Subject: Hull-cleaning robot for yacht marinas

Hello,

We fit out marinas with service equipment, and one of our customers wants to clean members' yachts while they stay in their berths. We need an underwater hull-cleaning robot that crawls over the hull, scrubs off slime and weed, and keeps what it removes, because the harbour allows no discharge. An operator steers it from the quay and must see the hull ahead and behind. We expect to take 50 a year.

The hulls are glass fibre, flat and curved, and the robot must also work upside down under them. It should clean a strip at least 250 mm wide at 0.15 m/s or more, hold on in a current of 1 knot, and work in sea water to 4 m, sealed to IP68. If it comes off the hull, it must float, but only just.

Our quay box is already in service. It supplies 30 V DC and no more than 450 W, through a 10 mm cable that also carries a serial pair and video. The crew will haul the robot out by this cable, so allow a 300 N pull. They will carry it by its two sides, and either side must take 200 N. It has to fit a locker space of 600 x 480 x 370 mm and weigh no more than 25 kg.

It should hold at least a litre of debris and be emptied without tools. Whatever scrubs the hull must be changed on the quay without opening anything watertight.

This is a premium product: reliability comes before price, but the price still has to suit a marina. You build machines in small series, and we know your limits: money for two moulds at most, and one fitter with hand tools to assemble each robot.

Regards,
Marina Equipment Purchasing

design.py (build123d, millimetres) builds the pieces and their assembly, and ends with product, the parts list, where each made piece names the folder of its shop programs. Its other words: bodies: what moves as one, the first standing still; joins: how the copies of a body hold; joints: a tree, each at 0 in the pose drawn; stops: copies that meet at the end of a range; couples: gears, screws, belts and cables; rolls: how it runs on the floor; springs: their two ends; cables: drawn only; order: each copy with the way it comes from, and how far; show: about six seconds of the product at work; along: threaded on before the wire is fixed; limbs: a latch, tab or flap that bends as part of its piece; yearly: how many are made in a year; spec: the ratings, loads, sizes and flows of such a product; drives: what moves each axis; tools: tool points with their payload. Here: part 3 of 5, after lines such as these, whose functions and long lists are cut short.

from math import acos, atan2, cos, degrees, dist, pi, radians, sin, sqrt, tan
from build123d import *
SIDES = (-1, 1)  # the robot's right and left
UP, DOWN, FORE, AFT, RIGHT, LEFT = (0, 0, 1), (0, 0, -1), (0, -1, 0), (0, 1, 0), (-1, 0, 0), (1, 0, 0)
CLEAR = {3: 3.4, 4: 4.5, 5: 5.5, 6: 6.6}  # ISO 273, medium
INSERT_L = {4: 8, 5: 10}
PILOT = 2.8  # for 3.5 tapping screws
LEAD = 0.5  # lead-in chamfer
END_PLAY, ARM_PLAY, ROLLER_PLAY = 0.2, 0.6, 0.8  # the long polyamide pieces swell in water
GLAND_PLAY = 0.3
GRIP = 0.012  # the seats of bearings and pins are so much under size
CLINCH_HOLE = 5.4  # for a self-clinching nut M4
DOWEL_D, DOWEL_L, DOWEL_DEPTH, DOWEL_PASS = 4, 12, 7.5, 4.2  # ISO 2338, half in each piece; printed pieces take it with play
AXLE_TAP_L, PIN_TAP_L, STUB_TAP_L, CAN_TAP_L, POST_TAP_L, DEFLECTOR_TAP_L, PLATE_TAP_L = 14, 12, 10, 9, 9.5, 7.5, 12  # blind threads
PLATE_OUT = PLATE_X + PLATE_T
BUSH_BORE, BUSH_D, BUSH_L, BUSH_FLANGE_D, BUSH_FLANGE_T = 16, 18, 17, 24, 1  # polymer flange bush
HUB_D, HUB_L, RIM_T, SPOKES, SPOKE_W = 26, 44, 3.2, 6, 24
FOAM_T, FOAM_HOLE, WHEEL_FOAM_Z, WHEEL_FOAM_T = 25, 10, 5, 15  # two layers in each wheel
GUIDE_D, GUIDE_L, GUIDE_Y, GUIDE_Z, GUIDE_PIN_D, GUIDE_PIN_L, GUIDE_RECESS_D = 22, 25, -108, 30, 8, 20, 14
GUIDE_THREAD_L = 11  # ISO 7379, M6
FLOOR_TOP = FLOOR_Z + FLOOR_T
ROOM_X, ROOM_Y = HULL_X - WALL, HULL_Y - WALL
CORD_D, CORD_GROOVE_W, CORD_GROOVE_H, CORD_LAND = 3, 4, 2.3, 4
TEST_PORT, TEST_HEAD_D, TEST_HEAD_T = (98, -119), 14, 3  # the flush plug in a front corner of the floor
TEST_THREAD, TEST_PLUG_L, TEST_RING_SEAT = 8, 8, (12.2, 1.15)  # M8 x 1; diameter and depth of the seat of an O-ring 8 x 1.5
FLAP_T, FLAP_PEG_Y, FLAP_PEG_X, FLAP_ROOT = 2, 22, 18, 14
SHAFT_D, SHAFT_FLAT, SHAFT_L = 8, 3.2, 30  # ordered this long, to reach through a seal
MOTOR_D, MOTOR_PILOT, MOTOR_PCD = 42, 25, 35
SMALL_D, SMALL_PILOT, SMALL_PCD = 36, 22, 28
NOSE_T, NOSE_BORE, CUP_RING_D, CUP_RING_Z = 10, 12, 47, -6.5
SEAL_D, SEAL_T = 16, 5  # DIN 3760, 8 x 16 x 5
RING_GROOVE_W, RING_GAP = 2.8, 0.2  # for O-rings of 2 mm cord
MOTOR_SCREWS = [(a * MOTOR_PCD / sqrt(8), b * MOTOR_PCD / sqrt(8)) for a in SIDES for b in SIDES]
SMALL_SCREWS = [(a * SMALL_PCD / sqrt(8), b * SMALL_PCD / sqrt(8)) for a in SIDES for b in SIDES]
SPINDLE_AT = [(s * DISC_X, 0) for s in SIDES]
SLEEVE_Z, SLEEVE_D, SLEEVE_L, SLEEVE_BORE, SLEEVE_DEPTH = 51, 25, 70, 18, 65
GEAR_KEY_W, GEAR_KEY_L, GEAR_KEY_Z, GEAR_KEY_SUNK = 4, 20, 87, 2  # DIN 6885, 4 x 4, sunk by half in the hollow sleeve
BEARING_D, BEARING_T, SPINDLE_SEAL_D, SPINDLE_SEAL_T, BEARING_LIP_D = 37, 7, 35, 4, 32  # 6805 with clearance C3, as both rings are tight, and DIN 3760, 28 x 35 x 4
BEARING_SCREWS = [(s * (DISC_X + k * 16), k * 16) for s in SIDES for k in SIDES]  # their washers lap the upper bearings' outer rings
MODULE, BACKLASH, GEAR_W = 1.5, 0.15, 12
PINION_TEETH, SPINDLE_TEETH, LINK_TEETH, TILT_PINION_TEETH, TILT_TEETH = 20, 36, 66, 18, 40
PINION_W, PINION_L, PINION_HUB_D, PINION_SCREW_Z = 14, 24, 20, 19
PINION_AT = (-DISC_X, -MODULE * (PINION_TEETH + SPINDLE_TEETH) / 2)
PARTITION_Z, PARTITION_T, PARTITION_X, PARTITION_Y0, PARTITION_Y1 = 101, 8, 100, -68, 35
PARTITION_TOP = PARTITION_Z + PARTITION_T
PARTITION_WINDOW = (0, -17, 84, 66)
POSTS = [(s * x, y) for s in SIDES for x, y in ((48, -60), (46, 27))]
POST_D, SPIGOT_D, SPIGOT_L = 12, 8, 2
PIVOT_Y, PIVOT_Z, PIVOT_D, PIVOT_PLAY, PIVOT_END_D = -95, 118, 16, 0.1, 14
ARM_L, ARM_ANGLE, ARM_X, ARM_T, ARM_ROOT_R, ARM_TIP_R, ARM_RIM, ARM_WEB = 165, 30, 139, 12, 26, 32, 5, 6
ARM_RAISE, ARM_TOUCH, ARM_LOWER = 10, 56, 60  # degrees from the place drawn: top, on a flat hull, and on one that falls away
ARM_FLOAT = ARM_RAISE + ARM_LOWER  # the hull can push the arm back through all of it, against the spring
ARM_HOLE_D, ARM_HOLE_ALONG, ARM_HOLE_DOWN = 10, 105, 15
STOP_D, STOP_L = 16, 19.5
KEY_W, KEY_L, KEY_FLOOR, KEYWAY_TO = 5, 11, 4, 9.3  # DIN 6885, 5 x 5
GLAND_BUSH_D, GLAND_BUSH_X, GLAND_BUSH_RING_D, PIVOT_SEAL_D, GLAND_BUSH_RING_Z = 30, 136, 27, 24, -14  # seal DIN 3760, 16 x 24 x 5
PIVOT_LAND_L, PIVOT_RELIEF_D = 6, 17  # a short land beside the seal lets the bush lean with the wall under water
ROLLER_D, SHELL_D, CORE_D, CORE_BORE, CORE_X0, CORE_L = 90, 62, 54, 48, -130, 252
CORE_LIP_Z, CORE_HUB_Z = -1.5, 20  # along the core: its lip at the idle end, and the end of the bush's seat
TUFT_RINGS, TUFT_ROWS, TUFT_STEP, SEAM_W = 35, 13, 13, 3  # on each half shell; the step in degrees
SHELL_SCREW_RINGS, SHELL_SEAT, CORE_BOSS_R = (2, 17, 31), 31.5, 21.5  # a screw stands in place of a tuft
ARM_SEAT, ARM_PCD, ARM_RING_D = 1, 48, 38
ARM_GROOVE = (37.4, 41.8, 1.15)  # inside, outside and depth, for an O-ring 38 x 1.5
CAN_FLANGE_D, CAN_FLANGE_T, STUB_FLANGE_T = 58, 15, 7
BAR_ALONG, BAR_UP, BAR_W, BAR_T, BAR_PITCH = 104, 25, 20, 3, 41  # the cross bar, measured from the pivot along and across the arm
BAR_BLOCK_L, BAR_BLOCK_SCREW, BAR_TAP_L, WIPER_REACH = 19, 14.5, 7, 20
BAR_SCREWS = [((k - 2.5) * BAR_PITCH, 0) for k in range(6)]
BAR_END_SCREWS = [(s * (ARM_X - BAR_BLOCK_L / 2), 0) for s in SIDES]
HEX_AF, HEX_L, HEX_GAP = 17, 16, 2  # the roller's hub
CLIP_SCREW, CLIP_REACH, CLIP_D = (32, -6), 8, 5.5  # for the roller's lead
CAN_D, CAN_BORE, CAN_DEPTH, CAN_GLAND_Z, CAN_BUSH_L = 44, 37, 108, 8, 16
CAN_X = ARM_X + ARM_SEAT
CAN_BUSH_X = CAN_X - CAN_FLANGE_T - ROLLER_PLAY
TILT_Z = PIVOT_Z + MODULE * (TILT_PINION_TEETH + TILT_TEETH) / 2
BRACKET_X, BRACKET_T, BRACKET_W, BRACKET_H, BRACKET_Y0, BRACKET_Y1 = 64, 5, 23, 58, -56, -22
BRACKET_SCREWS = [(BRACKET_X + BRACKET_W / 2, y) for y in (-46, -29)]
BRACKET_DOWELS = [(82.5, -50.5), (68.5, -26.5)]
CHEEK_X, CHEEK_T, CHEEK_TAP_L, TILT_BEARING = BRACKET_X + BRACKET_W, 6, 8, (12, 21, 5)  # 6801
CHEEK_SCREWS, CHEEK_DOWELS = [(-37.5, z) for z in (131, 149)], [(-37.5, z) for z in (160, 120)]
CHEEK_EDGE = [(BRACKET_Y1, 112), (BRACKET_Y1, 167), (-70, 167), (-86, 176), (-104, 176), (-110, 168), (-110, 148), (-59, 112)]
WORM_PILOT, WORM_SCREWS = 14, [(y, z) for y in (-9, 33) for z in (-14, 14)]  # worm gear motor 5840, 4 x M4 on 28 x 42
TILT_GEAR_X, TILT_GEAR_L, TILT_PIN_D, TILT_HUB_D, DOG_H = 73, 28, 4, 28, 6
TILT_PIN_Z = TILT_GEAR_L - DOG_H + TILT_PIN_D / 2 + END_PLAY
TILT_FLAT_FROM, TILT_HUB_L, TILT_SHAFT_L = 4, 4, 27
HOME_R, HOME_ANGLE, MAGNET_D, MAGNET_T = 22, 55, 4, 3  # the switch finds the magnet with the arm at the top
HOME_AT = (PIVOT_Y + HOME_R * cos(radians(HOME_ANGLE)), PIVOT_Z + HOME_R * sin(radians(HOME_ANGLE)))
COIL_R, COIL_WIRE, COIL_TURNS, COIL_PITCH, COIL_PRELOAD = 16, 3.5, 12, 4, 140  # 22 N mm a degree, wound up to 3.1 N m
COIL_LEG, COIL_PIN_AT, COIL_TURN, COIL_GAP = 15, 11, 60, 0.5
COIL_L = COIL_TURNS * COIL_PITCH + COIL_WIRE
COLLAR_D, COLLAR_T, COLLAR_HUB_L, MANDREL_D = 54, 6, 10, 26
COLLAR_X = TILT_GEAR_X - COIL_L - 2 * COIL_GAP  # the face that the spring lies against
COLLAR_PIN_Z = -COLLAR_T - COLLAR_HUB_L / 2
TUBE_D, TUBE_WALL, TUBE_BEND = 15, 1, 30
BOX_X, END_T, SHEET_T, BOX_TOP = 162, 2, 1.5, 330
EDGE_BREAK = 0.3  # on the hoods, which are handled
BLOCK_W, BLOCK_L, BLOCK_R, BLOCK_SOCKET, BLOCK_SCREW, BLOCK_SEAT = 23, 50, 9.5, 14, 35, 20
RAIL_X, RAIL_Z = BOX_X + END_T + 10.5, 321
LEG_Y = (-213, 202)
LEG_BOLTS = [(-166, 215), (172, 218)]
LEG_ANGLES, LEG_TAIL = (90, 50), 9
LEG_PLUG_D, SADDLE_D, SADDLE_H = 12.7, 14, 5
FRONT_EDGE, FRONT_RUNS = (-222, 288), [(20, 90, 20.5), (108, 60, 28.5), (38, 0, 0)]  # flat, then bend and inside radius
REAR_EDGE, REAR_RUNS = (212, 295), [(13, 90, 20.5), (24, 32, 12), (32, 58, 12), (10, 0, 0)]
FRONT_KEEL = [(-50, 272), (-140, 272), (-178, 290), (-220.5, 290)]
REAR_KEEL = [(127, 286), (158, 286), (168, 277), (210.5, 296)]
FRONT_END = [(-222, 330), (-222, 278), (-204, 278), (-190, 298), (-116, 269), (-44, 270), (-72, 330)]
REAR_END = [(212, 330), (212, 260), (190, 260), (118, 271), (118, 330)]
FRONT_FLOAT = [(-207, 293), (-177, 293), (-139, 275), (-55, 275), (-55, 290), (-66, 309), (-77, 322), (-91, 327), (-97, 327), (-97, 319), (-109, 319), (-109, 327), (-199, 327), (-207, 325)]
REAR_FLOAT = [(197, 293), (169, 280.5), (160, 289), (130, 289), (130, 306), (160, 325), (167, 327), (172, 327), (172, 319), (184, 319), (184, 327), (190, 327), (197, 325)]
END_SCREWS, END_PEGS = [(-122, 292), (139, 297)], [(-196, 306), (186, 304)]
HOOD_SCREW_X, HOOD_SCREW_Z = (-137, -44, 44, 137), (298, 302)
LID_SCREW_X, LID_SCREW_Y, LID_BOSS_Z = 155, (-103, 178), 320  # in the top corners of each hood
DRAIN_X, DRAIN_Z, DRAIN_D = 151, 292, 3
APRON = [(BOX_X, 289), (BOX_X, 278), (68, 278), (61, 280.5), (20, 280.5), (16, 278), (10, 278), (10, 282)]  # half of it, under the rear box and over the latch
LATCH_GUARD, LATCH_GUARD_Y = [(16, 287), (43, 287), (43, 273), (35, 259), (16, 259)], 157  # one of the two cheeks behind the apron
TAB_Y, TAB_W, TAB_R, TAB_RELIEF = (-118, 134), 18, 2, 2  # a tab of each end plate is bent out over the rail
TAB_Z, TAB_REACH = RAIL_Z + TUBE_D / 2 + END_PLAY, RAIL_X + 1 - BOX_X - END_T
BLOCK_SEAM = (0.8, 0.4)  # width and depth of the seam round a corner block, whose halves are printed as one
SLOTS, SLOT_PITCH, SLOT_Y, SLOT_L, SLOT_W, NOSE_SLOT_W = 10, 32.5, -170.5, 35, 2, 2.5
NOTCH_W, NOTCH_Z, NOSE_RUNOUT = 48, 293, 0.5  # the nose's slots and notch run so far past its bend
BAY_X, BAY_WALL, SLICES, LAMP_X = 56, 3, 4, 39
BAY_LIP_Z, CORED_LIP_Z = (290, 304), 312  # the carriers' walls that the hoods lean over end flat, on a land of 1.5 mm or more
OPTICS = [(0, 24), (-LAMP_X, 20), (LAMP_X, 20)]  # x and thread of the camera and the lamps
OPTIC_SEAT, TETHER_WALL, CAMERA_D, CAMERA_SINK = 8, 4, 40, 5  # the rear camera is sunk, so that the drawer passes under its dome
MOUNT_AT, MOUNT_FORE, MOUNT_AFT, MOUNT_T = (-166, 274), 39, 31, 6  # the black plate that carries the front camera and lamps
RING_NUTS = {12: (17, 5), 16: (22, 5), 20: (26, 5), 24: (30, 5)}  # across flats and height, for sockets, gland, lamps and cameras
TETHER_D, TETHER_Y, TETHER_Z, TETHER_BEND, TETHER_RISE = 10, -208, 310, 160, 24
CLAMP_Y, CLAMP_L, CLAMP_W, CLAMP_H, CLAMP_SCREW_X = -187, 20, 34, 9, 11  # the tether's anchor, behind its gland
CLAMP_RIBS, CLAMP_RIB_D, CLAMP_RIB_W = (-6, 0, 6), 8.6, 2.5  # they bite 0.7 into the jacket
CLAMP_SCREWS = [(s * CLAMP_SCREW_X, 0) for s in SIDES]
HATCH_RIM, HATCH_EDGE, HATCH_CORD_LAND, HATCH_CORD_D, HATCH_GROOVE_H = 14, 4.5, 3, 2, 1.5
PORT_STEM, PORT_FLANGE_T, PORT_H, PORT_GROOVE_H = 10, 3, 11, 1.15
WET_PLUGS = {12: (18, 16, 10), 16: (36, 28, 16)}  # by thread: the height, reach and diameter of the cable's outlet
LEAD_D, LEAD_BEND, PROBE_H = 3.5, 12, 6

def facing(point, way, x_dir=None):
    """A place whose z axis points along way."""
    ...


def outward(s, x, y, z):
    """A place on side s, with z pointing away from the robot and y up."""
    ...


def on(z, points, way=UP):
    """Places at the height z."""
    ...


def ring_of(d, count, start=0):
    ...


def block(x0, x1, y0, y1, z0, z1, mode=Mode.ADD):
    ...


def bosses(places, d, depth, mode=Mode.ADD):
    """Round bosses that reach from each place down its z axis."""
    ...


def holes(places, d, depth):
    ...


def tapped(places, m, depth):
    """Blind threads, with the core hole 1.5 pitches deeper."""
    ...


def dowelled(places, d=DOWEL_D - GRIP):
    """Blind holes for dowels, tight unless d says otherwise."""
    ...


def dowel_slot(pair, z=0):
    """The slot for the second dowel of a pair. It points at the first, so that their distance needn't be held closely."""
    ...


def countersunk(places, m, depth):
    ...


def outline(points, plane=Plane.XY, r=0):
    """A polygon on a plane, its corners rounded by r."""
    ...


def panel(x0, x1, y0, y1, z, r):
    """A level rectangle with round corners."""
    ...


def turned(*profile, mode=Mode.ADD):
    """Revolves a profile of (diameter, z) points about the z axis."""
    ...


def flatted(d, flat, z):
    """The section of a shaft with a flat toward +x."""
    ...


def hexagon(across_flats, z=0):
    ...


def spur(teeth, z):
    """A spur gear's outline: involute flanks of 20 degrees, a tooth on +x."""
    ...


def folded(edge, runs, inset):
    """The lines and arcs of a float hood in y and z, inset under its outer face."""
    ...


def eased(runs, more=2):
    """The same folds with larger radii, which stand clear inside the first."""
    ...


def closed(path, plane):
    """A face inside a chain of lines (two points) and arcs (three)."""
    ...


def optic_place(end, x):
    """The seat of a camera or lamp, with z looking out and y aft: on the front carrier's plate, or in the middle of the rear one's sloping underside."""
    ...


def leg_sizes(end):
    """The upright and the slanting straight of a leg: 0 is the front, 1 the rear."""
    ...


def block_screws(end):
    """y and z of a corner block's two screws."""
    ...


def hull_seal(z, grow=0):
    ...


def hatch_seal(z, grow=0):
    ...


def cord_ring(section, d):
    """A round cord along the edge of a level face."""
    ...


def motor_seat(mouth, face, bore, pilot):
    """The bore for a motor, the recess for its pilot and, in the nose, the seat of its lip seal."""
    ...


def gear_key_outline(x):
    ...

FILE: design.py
def make_pinion():
    with BuildPart() as pinion:
        extrude(spur(PINION_TEETH, 0), PINION_W)
        turned((0, PINION_W), (PINION_HUB_D, PINION_W), (PINION_HUB_D, PINION_L - LEAD), (PINION_HUB_D - 2 * LEAD, PINION_L), (0, PINION_L))
        holes(on(PINION_L, [(0, 0)]), SHAFT_D, PINION_L)
        holes([facing((PINION_HUB_D / 2, 0, PINION_SCREW_Z), (1, 0, 0))], 5, PINION_HUB_D / 2)
    return pinion.part


def make_partition_post():
    length, spigot = PARTITION_Z - FLOOR_TOP, SPIGOT_D - 0.04
    with BuildPart() as post:
        turned((CLEAR[4], -SPIGOT_L), (spigot - 0.6, -SPIGOT_L), (spigot, 0.3 - SPIGOT_L), (spigot, 0), (POST_D, 0), (POST_D, length), (spigot, length),
               (spigot, length + SPIGOT_L - 0.3), (spigot - 0.6, length + SPIGOT_L), (CLEAR[4], length + SPIGOT_L))
    return post.part


def partition_outline():
    corners = [(-PARTITION_X, PARTITION_Y0), (58, PARTITION_Y0), (68, BRACKET_Y0), (PARTITION_X, BRACKET_Y0), (PARTITION_X, 23), (54, PARTITION_Y1), (-54, PARTITION_Y1), (-PARTITION_X, 23)]
    return outline(corners, r=8)


def partition_window():
    x, y, w, h = PARTITION_WINDOW
    return panel(x - w / 2, x + w / 2, y - h / 2, y + h / 2, 0, 14)


def make_partition():
    spindles = on(PARTITION_T, SPINDLE_AT)
    with BuildPart() as partition:
        extrude(partition_outline(), PARTITION_T)
        extrude(partition_window(), PARTITION_T, mode=Mode.SUBTRACT)
        holes(spindles, BEARING_D - GRIP, BEARING_T)
        holes(spindles, BEARING_LIP_D, PARTITION_T)
        holes(on(PARTITION_T, BEARING_SCREWS), 4, PARTITION_T)
        holes(on(PARTITION_T, BRACKET_DOWELS[:1]), DOWEL_D, PARTITION_T)
        extrude(dowel_slot(BRACKET_DOWELS), PARTITION_T, mode=Mode.SUBTRACT)
        holes(on(0, [PINION_AT], DOWN), MOTOR_PILOT, PARTITION_T)
        countersunk(on(0, [(PINION_AT[0] + x, PINION_AT[1] + y) for x, y in MOTOR_SCREWS], DOWN), 4, PARTITION_T)
        holes(on(0, POSTS, DOWN), SPIGOT_D, SPIGOT_L + END_PLAY)
        holes(on(0, POSTS, DOWN), CLEAR[4], PARTITION_T)
        holes(on(0, BRACKET_SCREWS, DOWN), 5, PARTITION_T)
    return partition.part


# Roller, arms and tilt drive

def arm_outline(inset, start, z):
    """From a round at start along the arm to the round about the roller."""
    root, tip = ARM_ROOT_R + (ARM_TIP_R - ARM_ROOT_R) * start / ARM_L - inset, ARM_TIP_R - inset
    lean = (tip - root) / (ARM_L - start)
    side = sqrt(1 - lean**2)
    path = [((ARM_L - tip * lean, -tip * side), (ARM_L + tip, 0), (ARM_L - tip * lean, tip * side)), ((start - root * lean, root * side), (start - root, 0), (start - root * lean, -root * side))]
    return closed(path, Plane.XY.offset(z))


ARM_SCREWS = ring_of(ARM_PCD, 3)
ARM_POCKET = 44  # the centre of the round with which the sunk panel begins


def arm_hole(s):
    return ARM_HOLE_ALONG, s * ARM_HOLE_DOWN

def arm_blank():
    with BuildPart() as arm:
        extrude(arm_outline(0, 0, 0), ARM_T)
        extrude(arm_outline(ARM_RIM, ARM_POCKET, ARM_WEB), ARM_T, mode=Mode.SUBTRACT)
        holes(on(0, [(ARM_L, 0)], DOWN), CAN_FLANGE_D + 0.1, ARM_SEAT)
        holes(on(ARM_T, [(0, 0)]), PIVOT_END_D, ARM_T)
        block(0, KEYWAY_TO, -KEY_W / 2, KEY_W / 2, 0, ARM_T, Mode.SUBTRACT)
        holes(on(ARM_T, [(ARM_L + x, y) for x, y in ARM_SCREWS]), CLEAR[3], ARM_T)
    return arm.part


def bar_hole(s):
    """Where the arm on side s is tapped for the cross bar's block"""
    return BAR_ALONG, s * (BAR_BLOCK_SCREW - BAR_UP)


def make_idle_arm():
    with BuildPart() as arm:
        add(arm_blank())
        holes(on(ARM_T, [(ARM_L, 0)]), CLEAR[5], ARM_T)
        holes(on(ARM_WEB, [bar_hole(-1)]), 4, ARM_WEB)
        holes(on(ARM_WEB, [arm_hole(-1)]), ARM_HOLE_D, ARM_WEB)
    return arm.part


def make_motor_arm():
    """It is the lid of the roller's motor can."""
    with BuildPart() as arm:
        add(arm_blank())
        with BuildSketch():
            with Locations((ARM_L, 0)):
                Circle(ARM_GROOVE[1] / 2)
                Circle(ARM_GROOVE[0] / 2, mode=Mode.SUBTRACT)
        extrude(amount=ARM_SEAT + ARM_GROOVE[2], mode=Mode.SUBTRACT)
        holes(on(ARM_WEB, [CLIP_SCREW]), 3, ARM_WEB)
        holes(on(ARM_WEB, [bar_hole(1)]), 4, ARM_WEB)
        holes(on(ARM_WEB, [arm_hole(1)]), ARM_HOLE_D, ARM_WEB)
    return arm.part


def make_arm_stop():
    """Screwed to a side plate, in the arm's way"""
    with BuildPart() as stop:
        turned((0, 0), (STOP_D, 0), (STOP_D, STOP_L - LEAD), (STOP_D - 2 * LEAD, STOP_L), (0, STOP_L))
        countersunk(on(STOP_L, [(0, 0)]), 6, STOP_L)
    return stop.part


def make_cross_bar():
    with BuildPart() as bar:
        extrude(panel(END_PLAY - ARM_X, ARM_X - END_PLAY, -BAR_W / 2, BAR_W / 2, 0, 2), BAR_T)
        holes(on(BAR_T, BAR_SCREWS), CLEAR[5], BAR_T)
        holes(on(BAR_T, BAR_END_SCREWS), CLEAR[4], BAR_T)
    return bar.part


def make_bar_block():
    """The cross bar lies on z = 0, and an arm against one end"""
    with BuildPart() as cube:
        block(-BAR_BLOCK_L / 2, BAR_BLOCK_L / 2, -BAR_W / 2, BAR_W / 2, -BAR_W, 0)
        tapped(on(0, [(0, 0)]), 4, BAR_TAP_L + 1)
        holes([facing((BAR_BLOCK_L / 2, 0, -BAR_BLOCK_SCREW), (1, 0, 0))], CLEAR[4], BAR_BLOCK_L)
    return cube.part


def make_wiper():
    """Under the cross bar, it shuts the gap behind the roller"""
    half = ARM_X - BAR_BLOCK_L - 1
    with BuildPart() as wiper:
        extrude(panel(-half, half, -WIPER_REACH, BAR_W / 2, 0, 3), FLAP_T)
        holes(on(FLAP_T, BAR_SCREWS), CLEAR[5], FLAP_T)
    return wiper.part


PIVOT_PIN_X = (TILT_GEAR_X + TILT_PIN_Z, COLLAR_X + COLLAR_PIN_Z)


def make_pivot_shaft():
    """Ties both arms together through the dry hull"""
    d, end, tip = PIVOT_D - PIVOT_PLAY, PIVOT_END_D - 0.03, ARM_X + ARM_T - END_PLAY
    half = [(d, ARM_X - 1), (d - 1, ARM_X), (end, ARM_X), (end, tip - LEAD), (end - 1, tip), (0, tip)]
    with BuildPart() as shaft:
        turned(*[(x, -z) for x, z in half[::-1]], *half)
        for s in SIDES:
            tapped([facing((0, 0, s * tip), (0, 0, s))], 5, AXLE_TAP_L)
            with BuildSketch(Plane.YZ.offset(KEY_FLOOR)):
                with Locations((0, s * tip)):
                    SlotOverall(2 * KEY_L, KEY_W, rotation=90)
            extrude(amount=PIVOT_D, mode=Mode.SUBTRACT)
        holes([facing((0, PIVOT_D, x), AFT) for x in PIVOT_PIN_X], TILT_PIN_D - GRIP, 2 * PIVOT_D)
    return shaft.part


def make_pivot_bush():
    """Bearing and seal holder in one; z = 0 is under its flange"""
    length, flange, ring = GLAND_BUSH_X - ROOM_X, ARM_X - GLAND_BUSH_X - ARM_PLAY, GLAND_BUSH_RING_Z
    d, land = GLAND_BUSH_D + 0.04, -SEAL_T - PIVOT_LAND_L
    with BuildPart() as bush:
        turned((PIVOT_RELIEF_D, -length), (d - 2, -length), (d, 1 - length), (d, ring - RING_GROOVE_W / 2), (GLAND_BUSH_RING_D, ring - RING_GROOVE_W / 2), (GLAND_BUSH_RING_D, ring + RING_GROOVE_W / 2),
               (d, ring + RING_GROOVE_W / 2), (d, 0), (36, 0), (36, flange), (PIVOT_SEAL_D + 1, flange), (PIVOT_SEAL_D, flange - LEAD), (PIVOT_SEAL_D, -SEAL_T), (PIVOT_D, -SEAL_T), (PIVOT_D, land), (PIVOT_RELIEF_D, land - 1))
    return bush.part


def coil_pin(s):
    """Where a pin bears on the arm spring's leg: in the collar (s = -1) or in the gear (1)."""
    return tuple(Vector(COIL_R + (COIL_WIRE + DOWEL_D) / 2, s * COIL_PIN_AT).rotate(Axis.Z, COIL_TURN))[:2]


MAGNET_AT = ring_of(2 * HOME_R, 1, HOME_ANGLE + ARM_ANGLE + ARM_RAISE - 180)


def make_tilt_gear():
    """It turns freely on the pivot shaft. Its dogs lift the arm by the shaft's pin, but only the spring lowers it"""
    with BuildPart() as gear:
        extrude(spur(TILT_TEETH, 0), GEAR_W)
        turned((0, GEAR_W), (TILT_HUB_D, GEAR_W), (TILT_HUB_D, TILT_GEAR_L - LEAD), (TILT_HUB_D - 1, TILT_GEAR_L), (0, TILT_GEAR_L))
        holes(on(TILT_GEAR_L, [(0, 0)]), PIVOT_D, TILT_GEAR_L)
        with BuildSketch(Plane.XY.offset(TILT_GEAR_L)):
            for angle in (90 - ARM_FLOAT, 90):
                Rectangle(2 * TILT_HUB_D, TILT_PIN_D, rotation=angle)
            for angle in (90 - ARM_FLOAT, 270 - ARM_FLOAT):
                Polygon((0, 0), *[ring_of(2 * TILT_HUB_D, 1, angle + turn)[0] for turn in (0, ARM_FLOAT)], align=None)
        extrude(amount=-DOG_H, mode=Mode.SUBTRACT)
        holes(on(GEAR_W, [coil_pin(1)]), DOWEL_D - GRIP, GEAR_W)
        holes(on(GEAR_W, MAGNET_AT), MAGNET_D + 0.1, MAGNET_T)
    return gear.part


def make_spring_collar():
    """Turned to wind the spring up, and then pinned to the pivot shaft. z = 0 is the face that the spring lies against"""
    low, top = -COLLAR_T - COLLAR_HUB_L, TILT_GEAR_X - COLLAR_X - END_PLAY
    with BuildPart() as collar_:
        turned((PIVOT_D, low), (TILT_HUB_D - 1, low), (TILT_HUB_D, low + LEAD), (TILT_HUB_D, -COLLAR_T), (COLLAR_D, -COLLAR_T), (COLLAR_D, 0), (MANDREL_D, 0),
               (MANDREL_D, top - LEAD), (MANDREL_D - 1, top), (PIVOT_D + 1, top), (PIVOT_D, top - LEAD))
        holes([facing((0, TILT_HUB_D, COLLAR_PIN_Z), AFT)], TILT_PIN_D, 2 * TILT_HUB_D)
        holes(on(0, [coil_pin(-1)]), DOWEL_D - GRIP, COLLAR_T)
    return collar_.part


def coil_tip(s):
    """The tip of the arm spring's leg at the collar (s = -1) or at the gear (1)."""
    return COIL_R, s * COIL_LEG, COIL_L / 2 + s * (COIL_L - COIL_WIRE) / 2


def make_arm_spring():
    """Right-handed, with two straight legs. Its coils are drawn as a ring"""
    half = COIL_WIRE / 2 + 0.05
    with BuildPart() as spring:
        turned((2 * (COIL_R - half), -0.05), (2 * (COIL_R + half), -0.05), (2 * (COIL_R + half), COIL_L + 0.05), (2 * (COIL_R - half), COIL_L + 0.05))
        bosses([facing(coil_tip(s), (0, s, 0)) for s in SIDES], COIL_WIRE, COIL_LEG)
    return spring.part


TILT_JOURNAL_D, TILT_JOURNAL_Z = TILT_BEARING[0] + 0.01, CHEEK_X - BRACKET_X - TILT_FLAT_FROM  # m5


def make_tilt_pinion():
    """Its bore has the flat of the motor's shaft, and its outer end runs in the cheek's bearing"""
    bore, outer, width = TILT_BEARING
    journal, top = TILT_JOURNAL_D, TILT_JOURNAL_Z + width
    with BuildPart() as pinion:
        extrude(spur(TILT_PINION_TEETH, TILT_HUB_L), PINION_W)
        turned((0, 0), (WORM_PILOT - 1, 0), (WORM_PILOT - 1, TILT_HUB_L), (bore + 2, TILT_HUB_L), (bore + 2, TILT_JOURNAL_Z), (journal, TILT_JOURNAL_Z), (journal, top - 0.3), (bore - 0.6, top), (0, top))
        extrude(flatted(SHAFT_D + 0.03, SHAFT_FLAT + 0.02, 0), top, mode=Mode.SUBTRACT)
    return pinion.part


def make_tilt_cheek():
    """It carries the pinion's outer bearing and the home switch. x is the robot's y, y its z"""
    bore, outer, width = TILT_BEARING
    with BuildPart() as cheek:
        extrude(outline(CHEEK_EDGE, r=4), CHEEK_T)
        holes(on(0, [(PIVOT_Y, TILT_Z)], DOWN), outer, width)
        holes(on(0, [(PIVOT_Y, TILT_Z)], DOWN), outer - 3, CHEEK_T)
        holes(on(CHEEK_T, CHEEK_SCREWS), CLEAR[4], CHEEK_T)
        holes(on(CHEEK_T, CHEEK_DOWELS[:1]), DOWEL_D, CHEEK_T)
        extrude(dowel_slot(CHEEK_DOWELS), CHEEK_T, mode=Mode.SUBTRACT)
        holes(on(CHEEK_T, [HOME_AT]), 5, CHEEK_T)
    return cheek.part


def bracket_outline():
    foot, head, nose, low, high = PARTITION_TOP, PARTITION_TOP + BRACKET_H, PIVOT_Y - 18, TILT_Z - 21, TILT_Z + 21
    with BuildSketch() as sketch:
        add(outline([(BRACKET_Y1, foot), (BRACKET_Y1, head), (BRACKET_Y0, head), (BRACKET_Y0, high), (nose, high), (nose, low), (BRACKET_Y0 - 18, low), (BRACKET_Y0, foot)]))
        fillet([v for v in sketch.vertices() if v.Y > foot + 1], 4.5)
    return sketch.sketch


def bracket_feet():
    """The holes in the bracket's foot, whose dowels place it on the partition."""
    return [facing((y, PARTITION_TOP, x - BRACKET_X), FORE) for x, y in BRACKET_DOWELS]


def make_tilt_bracket():
    """A pillar on the partition, with a web for the worm gear motor. x is the robot's y, y its z"""
    with BuildPart() as bracket:
        extrude(bracket_outline(), BRACKET_W)
        block(2 * PIVOT_Y, BRACKET_Y0, 0, 2 * TILT_Z, BRACKET_T, BRACKET_W, Mode.SUBTRACT)
        block(BRACKET_Y0, BRACKET_Y1, PARTITION_TOP + BRACKET_H, 2 * TILT_Z, BRACKET_T, BRACKET_W, Mode.SUBTRACT)  # the pillar's top is flat; only the web keeps the round
        holes(on(BRACKET_T, [(PIVOT_Y, TILT_Z)]), WORM_PILOT, BRACKET_T)
        holes(on(BRACKET_T, [(PIVOT_Y + y, TILT_Z + z) for y, z in WORM_SCREWS]), CLEAR[4], BRACKET_T)
        holes([facing((y, PARTITION_TOP + BRACKET_H, x - BRACKET_X), AFT) for x, y in BRACKET_SCREWS], CLEAR[5], BRACKET_H)
        tapped(on(BRACKET_W, CHEEK_SCREWS), 4, CHEEK_TAP_L)
        dowelled([*on(BRACKET_W, CHEEK_DOWELS), *bracket_feet()])
    return bracket.part


def make_motor_can():
    """Fixed to the left arm, it holds the roller's motor dry inside the roller; only its flange shows."""
    nose = CAN_DEPTH + NOSE_T
    with BuildPart() as can:
        turned((0, 0), (CAN_FLANGE_D - 0.6, 0), (CAN_FLANGE_D, 0.3), (CAN_FLANGE_D, CAN_FLANGE_T - LEAD), (CAN_FLANGE_D - 1, CAN_FLANGE_T), (CAN_D - 0.15, CAN_FLANGE_T),
               (CAN_D - 0.15, CAN_FLANGE_T + CAN_BUSH_L + 4), (CAN_D - 3, CAN_FLANGE_T + CAN_BUSH_L + 7), (CAN_D - 3, nose - LEAD), (CAN_D - 4, nose), (0, nose))
        motor_seat(0, CAN_DEPTH, CAN_BORE, SMALL_PILOT)
        countersunk(on(nose, SMALL_SCREWS), 3, NOSE_T)
        tapped(on(0, ARM_SCREWS, DOWN), 3, CAN_TAP_L)
        gland = facing((1 - CAN_FLANGE_D / 2, 0, CAN_GLAND_Z), (-1, 0, 0))
        block(-CAN_FLANGE_D, 1 - CAN_FLANGE_D / 2, -10, 10, 0, CAN_FLANGE_T, Mode.SUBTRACT)
        holes([gland], 8, CAN_FLANGE_D / 2 - 2)
    return can.part


def make_can_bush():
    """The roller's bearing on the can; its flange places the brush shells"""
    flange = CAN_BUSH_X - CORE_X0 - CORE_L
    with BuildPart() as bush:
        turned((CAN_D + 0.6, 0), (CAN_FLANGE_D, 0), (CAN_FLANGE_D, flange), (CORE_BORE + 0.08, flange), (CORE_BORE + 0.08, CAN_BUSH_L - LEAD), (CORE_BORE - 1, CAN_BUSH_L), (CAN_D, CAN_BUSH_L), (CAN_D, 0.3))
    return bush.part


def make_roller_stub():
    """Fixed to the right arm, it is the journal of the roller's idle end"""
    journal, shoulder = BUSH_BORE - 0.07, CAN_X + CORE_X0 - BUSH_FLANGE_T + 2 - ROLLER_PLAY
    with BuildPart() as stub:
        turned((0, 0), (CAN_FLANGE_D - 0.6, 0), (CAN_FLANGE_D, 0.3), (CAN_FLANGE_D, STUB_FLANGE_T), (BUSH_FLANGE_D, STUB_FLANGE_T), (BUSH_FLANGE_D, shoulder), (journal, shoulder),
               (journal, shoulder + BUSH_L), (journal - 2, shoulder + BUSH_L + 1), (0, shoulder + BUSH_L + 1))
        holes(on(STUB_FLANGE_T, ARM_SCREWS), 3, STUB_FLANGE_T)
        tapped(on(0, [(0, 0)], DOWN), 5, STUB_TAP_L)
    return stub.part


def make_roller_hub():
    """Its set screw, along y, bears on the flat of the motor's shaft"""
    with BuildPart() as hub:
        extrude(hexagon(HEX_AF), HEX_L)
        holes(on(HEX_L, [(0, 0)]), SHAFT_D, HEX_L)
        holes([facing((0, HEX_AF / 2, HEX_L / 2), AFT)], 4, HEX_AF / 2)
    return hub.part


def tuft_z(ring):
    return CORE_L * (ring + 0.5) / TUFT_RINGS


def make_roller_core():
    """z = 0 is its idle end; the hub on the motor's shaft slides into the web inside"""
    web, seat = CAN_X - CAN_DEPTH - NOSE_T - CORE_X0 - HEX_GAP, CAN_BUSH_X - CAN_BUSH_L - CORE_X0
    with BuildPart() as tube:
        turned((BUSH_D, 2), (CORE_BORE, 2), (CORE_BORE, CORE_LIP_Z), (CAN_FLANGE_D, CORE_LIP_Z), (CAN_FLANGE_D, 0), (CORE_D, 0), (CORE_D, CORE_L), (CORE_BORE + 1, CORE_L), (CORE_BORE, CORE_L - LEAD), (CORE_BORE, seat),
               (CORE_BORE - 2, seat), (CORE_BORE - 2, seat - 3), (CORE_BORE + 1, seat - 5), (CORE_BORE + 1, web), (0, web), (0, web - HEX_L), (24, web - HEX_L), (26, web - 4),
               (CORE_BORE + 1, web - 4), (CORE_BORE + 1, 6), (HUB_D, 6), (HUB_D, CORE_HUB_Z), (BUSH_D, CORE_HUB_Z))
        extrude(hexagon(HEX_AF + 0.4, web - HEX_L), HEX_L, mode=Mode.SUBTRACT)
        turned((0, web - 2.5), (HEX_AF, web - 2.5), (HEX_AF + 5, web), (0, web), mode=Mode.SUBTRACT)  # lead-in for the hub
        holes(on(web, ring_of(37, 4)), 8, 4)
        holes(on(6, ring_of(38, 4)), 6, 4)
        for s in SIDES:
            block(s * (CORE_D / 2 - 1), s * SHELL_D / 2, -SEAM_W / 2, SEAM_W / 2, 0, CORE_L)  # keys, in the seams between the brush shells
            seats = [facing((0, s * CORE_BOSS_R, tuft_z(k)), (0, -s, 0)) for k in SHELL_SCREW_RINGS]
            bosses(seats, 8, CORE_D / 2 - 1 - CORE_BOSS_R)
            holes(seats, 2.3, CORE_D / 2)
    return tube.part


SHELL_SEATS = [facing((0, SHELL_SEAT, tuft_z(k)), AFT) for k in SHELL_SCREW_RINGS]


def make_brush_shell():
    """Half of the roller's brush; it lifts off the core between the arms."""
    rows = [(row - (TUFT_ROWS - 1) / 2) * TUFT_STEP for row in range(TUFT_ROWS)]
    tufts = [Rot(0, 0, 90 + row) * Pos(SHELL_D / 2 - 1, 0, tuft_z(k)) * Rot(0, 90, 0) for row in rows for k in range(TUFT_RINGS) if row or k not in SHELL_SCREW_RINGS]
    with BuildPart() as shell:
        turned((CORE_D, END_PLAY), (SHELL_D, END_PLAY), (SHELL_D, CORE_L - END_PLAY), (CORE_D, CORE_L - END_PLAY))
        block(-SHELL_D, SHELL_D, -SHELL_D, SEAM_W / 2 + 0.1, 0, CORE_L, Mode.SUBTRACT)
        bosses(SHELL_SEATS, 6, 2)
        holes(SHELL_SEATS, 3.2, SHELL_D - CORE_D)
        with BuildSketch(Plane.XY, mode=Mode.PRIVATE) as tuft:
            RegularPolygon(2.7, 6)
        with Locations(*tufts):
            add(extrude(tuft.sketch, (ROLLER_D - SHELL_D) / 2 + 1, mode=Mode.PRIVATE))
    return shell.part


# Top frame and float boxes

RAIL_L = LEG_Y[1] - LEG_Y[0] - 2 * BLOCK_SOCKET
TUBE_HOLE = BLOCK_SCREW - BLOCK_SOCKET  # from a tube's end to its screw


def make_rail():
    with BuildPart() as rail:
        turned((TUBE_D - 2 * TUBE_WALL, 0), (TUBE_D, 0), (TUBE_D, RAIL_L), (TUBE_D - 2 * TUBE_WALL, RAIL_L))
        holes([facing((TUBE_D, 0, z), (1, 0, 0)) for z in (TUBE_HOLE, RAIL_L - TUBE_HOLE)], CLEAR[4], 2 * TUBE_D)
    return rail.part


def leg(end):
    """Hangs down from its origin and bends toward +y."""
    upright, slant = leg_sizes(end)
    with BuildPart() as tube:
        with BuildLine(Plane.YZ) as line:
            drop = Line((0, 0), (0, -upright))
            bend = JernArc(drop @ 1, drop % 1, TUBE_BEND, LEG_ANGLES[end])
            PolarLine(bend @ 1, slant, LEG_ANGLES[end] - 90)
        with BuildSketch():
            Circle(TUBE_D / 2)
            Circle(TUBE_D / 2 - TUBE_WALL, mode=Mode.SUBTRACT)
        sweep(path=line.line)
        holes([facing((TUBE_D, 0, -TUBE_HOLE), (1, 0, 0))], CLEAR[4], 2 * TUBE_D)
        holes([facing((TUBE_D, abs(LEG_Y[end] - LEG_BOLTS[end][0]), LEG_BOLTS[end][1] - RAIL_Z + BLOCK_SOCKET), (1, 0, 0))], CLEAR[6], 2 * TUBE_D)
    return tube.part


def make_front_leg():
    return leg(0)


def make_rear_leg():
    return leg(1)


def make_leg_plug():
    """Shuts a leg's end, and keeps its bolt from crushing the tube"""
    with BuildPart() as bung:
        turned((0, -LEG_TAIL), (LEG_PLUG_D - 2 * LEAD, -LEG_TAIL), (LEG_PLUG_D, LEAD - LEG_TAIL), (LEG_PLUG_D, LEG_TAIL), (0, LEG_TAIL))
        holes([facing((TUBE_D / 2, 0, 0), (1, 0, 0))], CLEAR[6], TUBE_D)
    return bung.part


def make_corner_block():
    """The tubes' axes are x and y; z = 0 is the end plate. One piece serves all four corners."""
    tube_z = RAIL_X - BOX_X - END_T
    screws = on(BLOCK_W, [(BLOCK_SCREW, 0), (0, BLOCK_SCREW)])

    def elbow(inner, r):
        with BuildSketch() as sketch:
            Polygon((-BLOCK_R, -BLOCK_R), (BLOCK_L, -BLOCK_R), (BLOCK_L, inner), (inner, inner), (inner, BLOCK_L), (-BLOCK_R, BLOCK_L), align=None)
            fillet(sketch.vertices().sort_by_distance((-BLOCK_R, -BLOCK_R))[0], 23)
            fillet(sketch.vertices().sort_by_distance((inner, inner))[0], r)
        return sketch.sketch

    with BuildPart() as corner:
        extrude(elbow(BLOCK_R, 24), BLOCK_W)
        fillet([e for e in corner.edges().group_by(Axis.Z)[-1] if max(e.center().X, e.center().Y) < BLOCK_L - 1], 5)
        extrude(elbow(BLOCK_R + 5, 30), 8)
        with BuildSketch(Plane.XY.offset(tube_z)):
            add(elbow(BLOCK_R, 24))
            offset(amount=-BLOCK_SEAM[1], mode=Mode.SUBTRACT)
        extrude(amount=BLOCK_SEAM[0] / 2, both=True, mode=Mode.SUBTRACT)
        holes([facing((BLOCK_L, 0, tube_z), (1, 0, 0)), facing((0, BLOCK_L, tube_z), AFT)], TUBE_D + 0.3, BLOCK_L - BLOCK_SOCKET)
        holes(screws, 7.6, BLOCK_W - BLOCK_SEAT)
        holes(screws, CLEAR[4], BLOCK_W)
    return corner.part


def end_plate(end):
    """The left one: x is the robot's y, y its z, and z = 0 lies against the carrier."""
    corners, y, knee = (FRONT_END, REAR_END)[end], TAB_Y[end], TAB_Z - TAB_R
    with BuildPart() as plate:
        with BuildSketch() as sketch:
            add(outline(corners))
            fillet(sketch.vertices().sort_by_distance(corners[0])[0], 22)
            if not end:
                fillet(sketch.vertices().sort_by_distance(corners[-1])[0], 30)
            fillet([v for v in sketch.vertices() if any(dist((v.X, v.Y), c) < 0.01 for c in corners)], 4)
        extrude(amount=END_T)
        block(y - TAB_W / 2 - TAB_RELIEF, y + TAB_W / 2 + TAB_RELIEF, knee - TAB_RELIEF, BOX_TOP, 0, END_T, Mode.SUBTRACT)
        with BuildSketch(Plane.YZ.offset(y)) as tab:
            Polygon((knee - TAB_RELIEF, 0), (TAB_Z + END_T, 0), (TAB_Z + END_T, END_T + TAB_REACH), (TAB_Z, END_T + TAB_REACH), (TAB_Z, END_T), (knee - TAB_RELIEF, END_T), align=None)
            for corner, r in (((TAB_Z, END_T), TAB_R), ((TAB_Z + END_T, 0), TAB_R + END_T)):
                fillet(tab.vertices().sort_by_distance(corner)[0], r)
        extrude(amount=TAB_W / 2, both=True)
        holes(on(END_T, block_screws(end)), CLINCH_HOLE, END_T)
        holes(on(END_T, [END_SCREWS[end]]), 4, END_T)
        holes(on(END_T, [END_PEGS[end]]), 5, END_T)
    return plate.part


def right_end_plate(end):
    """The same flat, with its tab bent the other way."""
    with BuildPart() as plate:
        add(mirror(end_plate(end), Plane.XY.offset(END_T / 2), mode=Mode.PRIVATE))
    return plate.part


def make_right_front_end_plate():
    return right_end_plate(0)


def make_left_front_end_plate():
    return end_plate(0)


def make_right_rear_end_plate():
    return right_end_plate(1)


def make_left_rear_end_plate():
    return end_plate(1)


def hood_screws(end, inset=0):
    y = (FRONT_EDGE[0] + inset, REAR_EDGE[0] - inset)[end]
    return [facing((x, y, HOOD_SCREW_Z[end]), (FORE, AFT)[end]) for x in HOOD_SCREW_X]


def lid_screws(end, inset=0):
    return on(BOX_TOP - inset, [(s * LID_SCREW_X, LID_SCREW_Y[end]) for s in SIDES])


def hood(end, edge, runs):
    path = [*folded(edge, runs, 0), *[piece[::-1] for piece in folded(edge, runs, SHEET_T)[::-1]]]
    with BuildPart() as sheet:
        extrude(closed(path, Plane.YZ), BOX_X - END_PLAY, both=True)
        holes(hood_screws(end), 4, SHEET_T)
        holes(lid_screws(end), 3.2, SHEET_T)
    return sheet.part


def brushed(sheet):
    """A hood with both edges of every cut broken."""
    with BuildPart() as broken:
        add(sheet)
        cuts = [face for face in broken.faces() if face.area < SHEET_T * sum(edge.length for edge in face.edges()) / 2]
        chamfer([edge for face in cuts for edge in face.edges() if abs(edge.length - SHEET_T) > 0.01], EDGE_BREAK)
    return broken.part


SLOT_X = [(k - (SLOTS - 1) / 2) * SLOT_PITCH for k in range(SLOTS)]
NOSE_SLOT_X = [x for x in SLOT_X if abs(x) > NOTCH_W / 2]


def make_front_hood():
    flat, angle, radius = FRONT_RUNS[0]
    back, low = FRONT_EDGE[0] + radius + SHEET_T + NOSE_RUNOUT, FRONT_EDGE[1] + flat - NOSE_RUNOUT
    with BuildPart() as sheet:
        add(hood(0, FRONT_EDGE, FRONT_RUNS))
        with BuildSketch(Plane.XY.offset(BOX_TOP)):
            with Locations(*[(x, SLOT_Y) for x in SLOT_X]):
                SlotOverall(SLOT_L, SLOT_W, rotation=90)
        extrude(amount=-SHEET_T, mode=Mode.SUBTRACT)
        for x in NOSE_SLOT_X:
            block(x - NOSE_SLOT_W / 2, x + NOSE_SLOT_W / 2, FRONT_EDGE[0], back, low, BOX_TOP, Mode.SUBTRACT)
        block(-NOTCH_W / 2, NOTCH_W / 2, FRONT_EDGE[0], back, NOTCH_Z, BOX_TOP, Mode.SUBTRACT)
        holes([facing((s * DRAIN_X, FRONT_EDGE[0], DRAIN_Z), FORE) for s in SIDES], DRAIN_D, SHEET_T)
    return brushed(sheet.part)


def make_rear_hood():
    return brushed(hood(1, REAR_EDGE, REAR_RUNS))


def carrier(end, edge, runs, keel, foam):
    """The trough under a hood: a bay for camera and lamps between two bays of foam."""
    hand = (1, -1)[end]
    shell = [*folded(edge, eased(runs), SHEET_T)[1:], tuple(keel[:2]), tuple(keel[2:])]
    low = foam[:4]
    beyond = low[-1][0] + 2 * hand * BAY_WALL
    bay = [(low[0][0], BOX_TOP), *low, (low[-1][0], BAY_LIP_Z[end]), (beyond, BAY_LIP_Z[end]), (beyond, BOX_TOP)]
    ends = [outward(s, BOX_X, *END_SCREWS[end]) for s in SIDES]
    with BuildPart() as trough:
        extrude(closed(shell, Plane.YZ), BOX_X, both=True)
        extrude(outline(bay, Plane.YZ), BAY_X, both=True, mode=Mode.SUBTRACT)
        for s in SIDES:
            extrude(outline(bay, Plane.YZ.offset(s * (BAY_X + BAY_WALL))), SLICES * FOAM_T, dir=(s, 0, 0), mode=Mode.SUBTRACT)
        # The thick outer wall is cored out between the screws
        for x0, x1 in ((-130, -51), (51, 130)):
            block(x0, x1, edge[0] + hand * (SHEET_T + 2.5), low[0][0] - hand * 2, low[0][1] + 4, BOX_TOP, Mode.SUBTRACT)
            block(x0, x1, edge[0], low[0][0] - hand * 2, CORED_LIP_Z, BOX_TOP, Mode.SUBTRACT)
        bosses(ends, 9, 12)
        bosses([outward(s, BOX_X + END_T, *END_PEGS[end]) for s in SIDES], 4.7, END_T)
        for s in SIDES:
            block(s * (LID_SCREW_X - 4), s * BOX_X, LID_SCREW_Y[end] - 4, LID_SCREW_Y[end] + 4, LID_BOSS_Z, BOX_TOP - SHEET_T)
        if not end:
            with Locations(optic_place(end, 0) * Pos(0, -MOUNT_FORE)):
                Box(2 * BAY_X, MOUNT_FORE + MOUNT_AFT, MOUNT_T, align=(Align.CENTER, Align.MIN, Align.MAX))
            with Locations(optic_place(end, 0)):
                Box(2 * BAY_X, 42, MOUNT_T + 5, align=(Align.CENTER, Align.CENTER, Align.MAX))
        else:
            bosses([optic_place(end, 0) * Pos(0, 0, CAMERA_SINK - 1)], CAMERA_D + 5, CAMERA_SINK + 2)
            holes([optic_place(end, 0) * Pos(0, 0, CAMERA_SINK)], CAMERA_D + 1, CAMERA_SINK)
        for x, d in OPTICS:
            bosses([optic_place(end, x) * Pos(0, 0, -1)], d + 8, OPTIC_SEAT - 1)
            holes([optic_place(end, x) * Pos(0, 0, -OPTIC_SEAT)], 1.18 * RING_NUTS[d][0], 14)
            holes([optic_place(end, x)], d + GLAND_PLAY, OPTIC_SEAT)
        holes(lid_screws(end, SHEET_T), 2.3, 7)
        holes(ends, PILOT, 12)
        holes(hood_screws(end, SHEET_T), PILOT, 10)
        holes([outward(s, BOX_X, y, z) for s in SIDES for y, z in block_screws(end)], 9, BAY_WALL + 0.5)
    return trough.part


def tether_channel(place):
    """The room for the tether in its clamp, along y, with flared mouths and ribs that bite into the jacket."""
    half, foot, crest = CLAMP_L / 2, CLAMP_RIB_W / 2, CLAMP_RIB_W / 4
    ribs = [point for y in CLAMP_RIBS for point in ((TETHER_D, y - foot), (CLAMP_RIB_D, y - crest), (CLAMP_RIB_D, y + crest), (TETHER_D, y + foot))]
    with BuildPart(mode=Mode.PRIVATE) as channel:
        turned((0, -half), (TETHER_D + 2, -half), (TETHER_D, 1 - half), *ribs, (TETHER_D, half - 1), (TETHER_D + 2, half), (0, half))
    return place * Rot(90, 0, 0) * channel.part


def make_tether_clamp():
    """Screwed down on the front carrier's pedestal, it takes the tether's whole pull; z = 0 is the tether's axis"""
    with BuildPart() as saddle:
        extrude(panel(-CLAMP_W / 2, CLAMP_W / 2, -CLAMP_L / 2, CLAMP_L / 2, 0, 3), CLAMP_H)
        add(tether_channel(Location()), mode=Mode.SUBTRACT)
        holes(on(CLAMP_H, CLAMP_SCREWS), CLEAR[4], CLAMP_H)
    return saddle.part

def make_front_carrier():
    (flats, height), depth = RING_NUTS[20], CLAMP_Y - CLAMP_L / 2 - TETHER_Y - LEAD
    with BuildPart() as trough:
        add(carrier(0, FRONT_EDGE, FRONT_RUNS, FRONT_KEEL, FRONT_FLOAT))
        block(-NOTCH_W / 2 - 3, NOTCH_W / 2 + 3, TETHER_Y, TETHER_Y + depth, NOTCH_Z - 1, 325)
        # Pedestal of the tether's clamp, clear of the camera's nut
        block(-CLAMP_W / 2, CLAMP_W / 2, TETHER_Y + depth, CLAMP_Y + CLAMP_L / 2, NOTCH_Z - 1, TETHER_Z)
        holes([optic_place(0, 0) * Pos(0, 0, -OPTIC_SEAT)], 1.18 * RING_NUTS[24][0], 14)
        add(tether_channel(CLAMP), mode=Mode.SUBTRACT)
        holes(INSERTS["clamp"], 5, INSERT_L[4] + 1)
        block(-flats / 2 - 0.2, flats / 2 + 0.2, TETHER_Y + TETHER_WALL, TETHER_Y + TETHER_WALL + height + 0.4, TETHER_Z - flats / sqrt(3), BOX_TOP, Mode.SUBTRACT)  # holds the gland's nut
        block(-NOTCH_W / 2, NOTCH_W / 2, FRONT_EDGE[0], TETHER_Y, NOTCH_Z, BOX_TOP, Mode.SUBTRACT)
        holes([facing((0, TETHER_Y, TETHER_Z), FORE)], 20 + GLAND_PLAY, depth + LEAD)
        block(-TETHER_D / 2 - 1, TETHER_D / 2 + 1, TETHER_Y, TETHER_Y + depth, TETHER_Z, BOX_TOP, Mode.SUBTRACT)  # the tether drops in from above
        extrude(panel(-BAY_X + 1, BAY_X - 1, -113, -67, 0, 6), BOX_TOP - 40, mode=Mode.SUBTRACT)  # round the hatch's sockets
        for s in SIDES:
            block(s * 39, s * 49, -58, -40, 270, 306, Mode.SUBTRACT)  # for the rear leads
    return trough.part


def make_rear_carrier():
    with BuildPart() as trough:
        add(carrier(1, REAR_EDGE, REAR_RUNS, REAR_KEEL, REAR_FLOAT))
        extrude(outline([*APRON, *[(-x, z) for x, z in APRON[::-1]]], Plane.XZ.offset(-REAR_KEEL[0][0])), -BAY_WALL)
        for s in SIDES:
            extrude(outline([(s * x, z) for x, z in LATCH_GUARD], Plane.XZ.offset(-LATCH_GUARD_Y)), -BAY_WALL)
        extrude(panel(-46, 46, 131, 156, 280, 6), 12, mode=Mode.SUBTRACT)  # for the leads
    return trough.part


def float_slice(end, corners):
    """Closed-cell foam; its hole takes the end screw's boss"""
    with BuildPart() as foam:
        extrude(outline(corners), FOAM_T)
        holes(on(FOAM_T, [END_SCREWS[end]]), FOAM_HOLE, FOAM_T)
    return foam.part


def make_front_float():
    return float_slice(0, FRONT_FLOAT)


def make_rear_float():
    return float_slice(1, REAR_FLOAT)


# Bought parts

HEADS = {  # head diameter, height and key
    "ISO4762": {3: (5.5, 3, 2.5), 4: (7, 4, 3), 5: (8.5, 5, 4), 6: (10, 6, 5)},
    "ISO7380": {3: (5.7, 1.65, 2), 4: (7.6, 2.2, 2.5), 5: (9.5, 2.75, 3), 6: (10.5, 3.3, 4)},
    "ISO10642": {3: (6.72, 0, 2), 4: (8.96, 0, 2.5), 5: (11.2, 0, 3), 6: (13.44, 0, 4)},
    "TAPPING": {2.9: (5.5, 2.4, 2), 3.5: (6.6, 2.9, 2.5)},
}


def make_screw(size):
    """A screw by its standard's name, such as ISO4762 M4x12."""
    kind, numbers = size.split()
    m, length = map(float, numbers.lstrip("M").split("x"))
    d, h, key = HEADS[kind][m] if kind in HEADS else (m, 0, m / 2)
    shank = [(0, -length), (0.7, -length), (m, 0.8 * m - length)] if kind == "TAPPING" else [(0, -length), (m - 0.8, -length), (m, 0.4 - length)]
    head = {"ISO4762": [(m, 0), (d, 0), (d, 0.9 * h), (0.9 * d, h)], "ISO10642": [(m, (m - d) / 2), (d, 0)], "ISO4026": [(m, 0)]}.get(kind, [(m, 0), (d, 0), (d, 0.2 * h), (0.85 * d, 0.6 * h), (0.5 * d, h)])
    with BuildPart() as screw:
        turned(*shank, *head, (0, h))
        extrude(hexagon(key, h), -0.4 * m, mode=Mode.SUBTRACT)
    return screw.part


def make_shoulder_screw(length):
    """ISO 7379, 8 mm shoulder, M6; z = 0 is the shoulder's end."""
    with BuildPart() as screw:
        turned((0, -GUIDE_THREAD_L), (5, -GUIDE_THREAD_L), (6, LEAD - GUIDE_THREAD_L), (6, 0), (GUIDE_PIN_D - 0.04, 0), (GUIDE_PIN_D - 0.04, length), (13, length), (13, length + 5), (12, length + 5.5), (0, length + 5.5))
        extrude(hexagon(4, length + 5.5), -3, mode=Mode.SUBTRACT)
    return screw.part


def make_lock_nut(m):
    """ISO 7040"""
    flats, body, height = {5: (8, 4.7, 6.2)}[m]
    with BuildPart() as nut:
        extrude(hexagon(flats), body)
        turned((0, body), (flats - 0.6, body), (0.8 * flats, height), (0, height))
        holes(on(height, [(0, 0)]), m, height)
    return nut.part


def make_ring_nut(m):
    flats, height = RING_NUTS[m]
    with BuildPart() as nut:
        extrude(hexagon(flats), height)
        holes(on(height, [(0, 0)]), m, height)
    return nut.part


def make_clinch_nut():
    with BuildPart() as nut:
        turned((4, -0.9), (CLINCH_HOLE, -0.9), (CLINCH_HOLE, 0), (7.9, 0), (7.9, 2), (4, 2))
    return nut.part


def make_ring(bore, d, z0, z1):
    """Washers, spacers, inserts and the rings of ball bearings."""
    with BuildPart() as ring:
        turned((bore, z0), (d, z0), (d, z1), (bore, z1))
    return ring.part


def make_saddle_washer():
    """The tube lies in it along x."""
    with BuildPart() as washer:
        turned((6.4, 0), (SADDLE_D, 0), (SADDLE_D, SADDLE_H), (6.4, SADDLE_H))
        holes([facing((SADDLE_D, 0, RAIL_X - PLATE_OUT), (1, 0, 0))], TUBE_D, 2 * SADDLE_D)
    return washer.part


def make_o_ring(bore, cord):
    with BuildPart() as ring:
        Torus((bore + cord) / 2, cord / 2)
    return ring.part


def make_hull_cord():
    return cord_ring(hull_seal(0), CORD_D)


def make_hatch_cord():
    return cord_ring(hatch_seal(0), HATCH_CORD_D)


def make_lip_seal(bore, d, width):
    """DIN 3760, open toward the water at +z."""
    with BuildPart() as seal:
        turned((bore + 1, 0), (d, 0), (d, width), (d - 2, width), (d - 2, 1.2), (bore + 2.6, 1.2), (bore + 2.6, width - 0.6), (bore + 0.6, width - 0.6), (bore - 0.3, width - 1.4))
    return seal.part


def make_flange_bush():
    with BuildPart() as bush:
        turned((BUSH_BORE, BUSH_FLANGE_T), (BUSH_FLANGE_D, BUSH_FLANGE_T), (BUSH_FLANGE_D, 0), (BUSH_D, 0), (BUSH_D, BUSH_FLANGE_T - BUSH_L), (BUSH_BORE, BUSH_FLANGE_T - BUSH_L))
    return bush.part


def make_key():
    """DIN 6885 AB: square at z = 0, round at its far end."""
    with BuildPart() as key:
        with BuildSketch(Plane.YZ):
            SlotOverall(2 * KEY_L, KEY_W, rotation=90)
        extrude(amount=KEY_W)
        split(bisect_by=Plane.XY, keep=Keep.BOTTOM)
    return key.part


def make_gear_key():
    """DIN 6885 A; the origin is the sleeve's."""
    with BuildPart() as key:
        extrude(gear_key_outline(SLEEVE_D / 2 - GEAR_KEY_SUNK), GEAR_KEY_W)
    return key.part


def make_dowel(d, length):
    with BuildPart() as dowel:
        turned((0, 0), (0.8 * d, 0), (d, 0.1 * d), (d, length - 0.1 * d), (0.8 * d, length), (0, length))
    return dowel.part


def make_motor_case(d, length, gearhead, pilot, screws, m):
    """Its face is z = 0; a step marks the end of the gearhead."""
    with BuildPart() as case:
        turned((0, -length), (d - 4, -length), (d - 2, 1 - length), (d - 2, -gearhead), (d, -gearhead), (d, 0), (pilot - 0.04, 0), (pilot - 0.04, 2), (0, 2))
        holes(on(2, [(0, 0)]), SHAFT_D + 0.06, 14)
        holes(on(0, screws), m, 10)
    return case.part


def make_motor_shaft(length=SHAFT_L, flat_from=NOSE_T + 0.5, tapped_end=False):
    with BuildPart() as shaft:
        turned((0, -11.9), (SHAFT_D - 0.02, -11.9), (SHAFT_D - 0.02, length - LEAD), (SHAFT_D - 1, length), (0, length))
        block(SHAFT_FLAT, SHAFT_D, -SHAFT_D, SHAFT_D, flat_from, length, Mode.SUBTRACT)
        if tapped_end:
            holes(on(length, [(0, 0)]), 4, 11)
    return shaft.part


def make_worm_motor():
    """Its face is z = 0; the motor lies along +x."""
    with BuildPart() as case:
        extrude(panel(-18, 40, -20, 20, 0, 5), -34)
        bosses([facing((97, 0, -17), (1, 0, 0))], 31, 57)
        bosses(on(2, [(0, 0)]), WORM_PILOT - 0.2, 2)
        holes(on(2, [(0, 0)]), SHAFT_D + 0.06, 14)
        holes(on(0, WORM_SCREWS), 4, 10)
    return case.part


GLANDS = {8: (11, 16, LEAD_D, 10)}  # across flats, height, cable, length of thread


def make_gland(m):
    flats, height, bore, stem = GLANDS[m]
    with BuildPart() as gland:
        turned((0, -stem), (m, -stem), (m, 0), (0.8 * flats, 0), (0.8 * flats, height - 6), (flats - 0.2, height - 6), (0.8 * flats, height), (0, height))
        extrude(hexagon(flats), 3.5)
        extrude(hexagon(flats - 0.5, 5.5), height - 11)
        holes(on(height, [(0, 0)]), bore, height + stem)
    return gland.part


def port_body(m):
    """A threaded stem, and a flange with the groove for its O-ring; z = 0 is the wall's outer face."""
    turned((0, -PORT_STEM), (m, -PORT_STEM), (m, 0), (m + 0.8, 0), (m + 0.8, PORT_GROOVE_H), (m + 5, PORT_GROOVE_H), (m + 5, 0), (m + 7, 0), (m + 7, PORT_FLANGE_T), (0, PORT_FLANGE_T))


def make_wet_socket(m):
    with BuildPart() as socket:
        port_body(m)
        bosses(on(PORT_H, [(0, 0)]), m, PORT_H - PORT_FLANGE_T)
    return socket.part


def make_test_plug():
    """Flush in the floor, with its O-ring under the head. A vacuum pump screws into its place for the leak test, and water drains there."""
    with BuildPart() as stopper:
        turned((0, -TEST_PLUG_L), (TEST_THREAD - 2 * LEAD, -TEST_PLUG_L), (TEST_THREAD, LEAD - TEST_PLUG_L), (TEST_THREAD, 0), (TEST_HEAD_D, 0), (TEST_HEAD_D, TEST_HEAD_T - LEAD),
               (TEST_HEAD_D - 2 * LEAD, TEST_HEAD_T), (0, TEST_HEAD_T))
        extrude(hexagon(4, TEST_HEAD_T), -4, mode=Mode.SUBTRACT)
    return stopper.part


def make_wet_plug(m):
    """Angled, with its cable toward +x; its locking ring is drawn as one with it"""
    height, reach, d = WET_PLUGS[m]
    with BuildPart() as plug_:
        turned((m, PORT_FLANGE_T + 0.5), (m + 4, PORT_FLANGE_T + 0.5), (m + 4, height + d / 2), (m + 2, height + d / 2 + 1), (0, height + d / 2 + 1), (0, PORT_H), (m, PORT_H))
        bosses([facing((reach, 0, height), (1, 0, 0))], d, reach)
    return plug_.part


def make_home_switch():
    with BuildPart() as switch:
        turned((0, -CHEEK_T - 1), (5, -CHEEK_T - 1), (5, 0), (8, 0), (8, 5), (0, 5))
    return switch.part


def make_leak_probe():
    with BuildPart() as probe:
        block(-8, 8, -4, 4, 0, PROBE_H)
        bosses([facing((x, -10, 1.5), FORE) for x in (-4, 4)], 1.5, 6)
    return probe.part


def spiral_place(angle):
    """Along the tether's bend guard, which curves toward its own +y."""
    return Pos(0, TETHER_BEND, 34) * Rot(-angle, 0, 0) * Pos(0, -TETHER_BEND, 0)
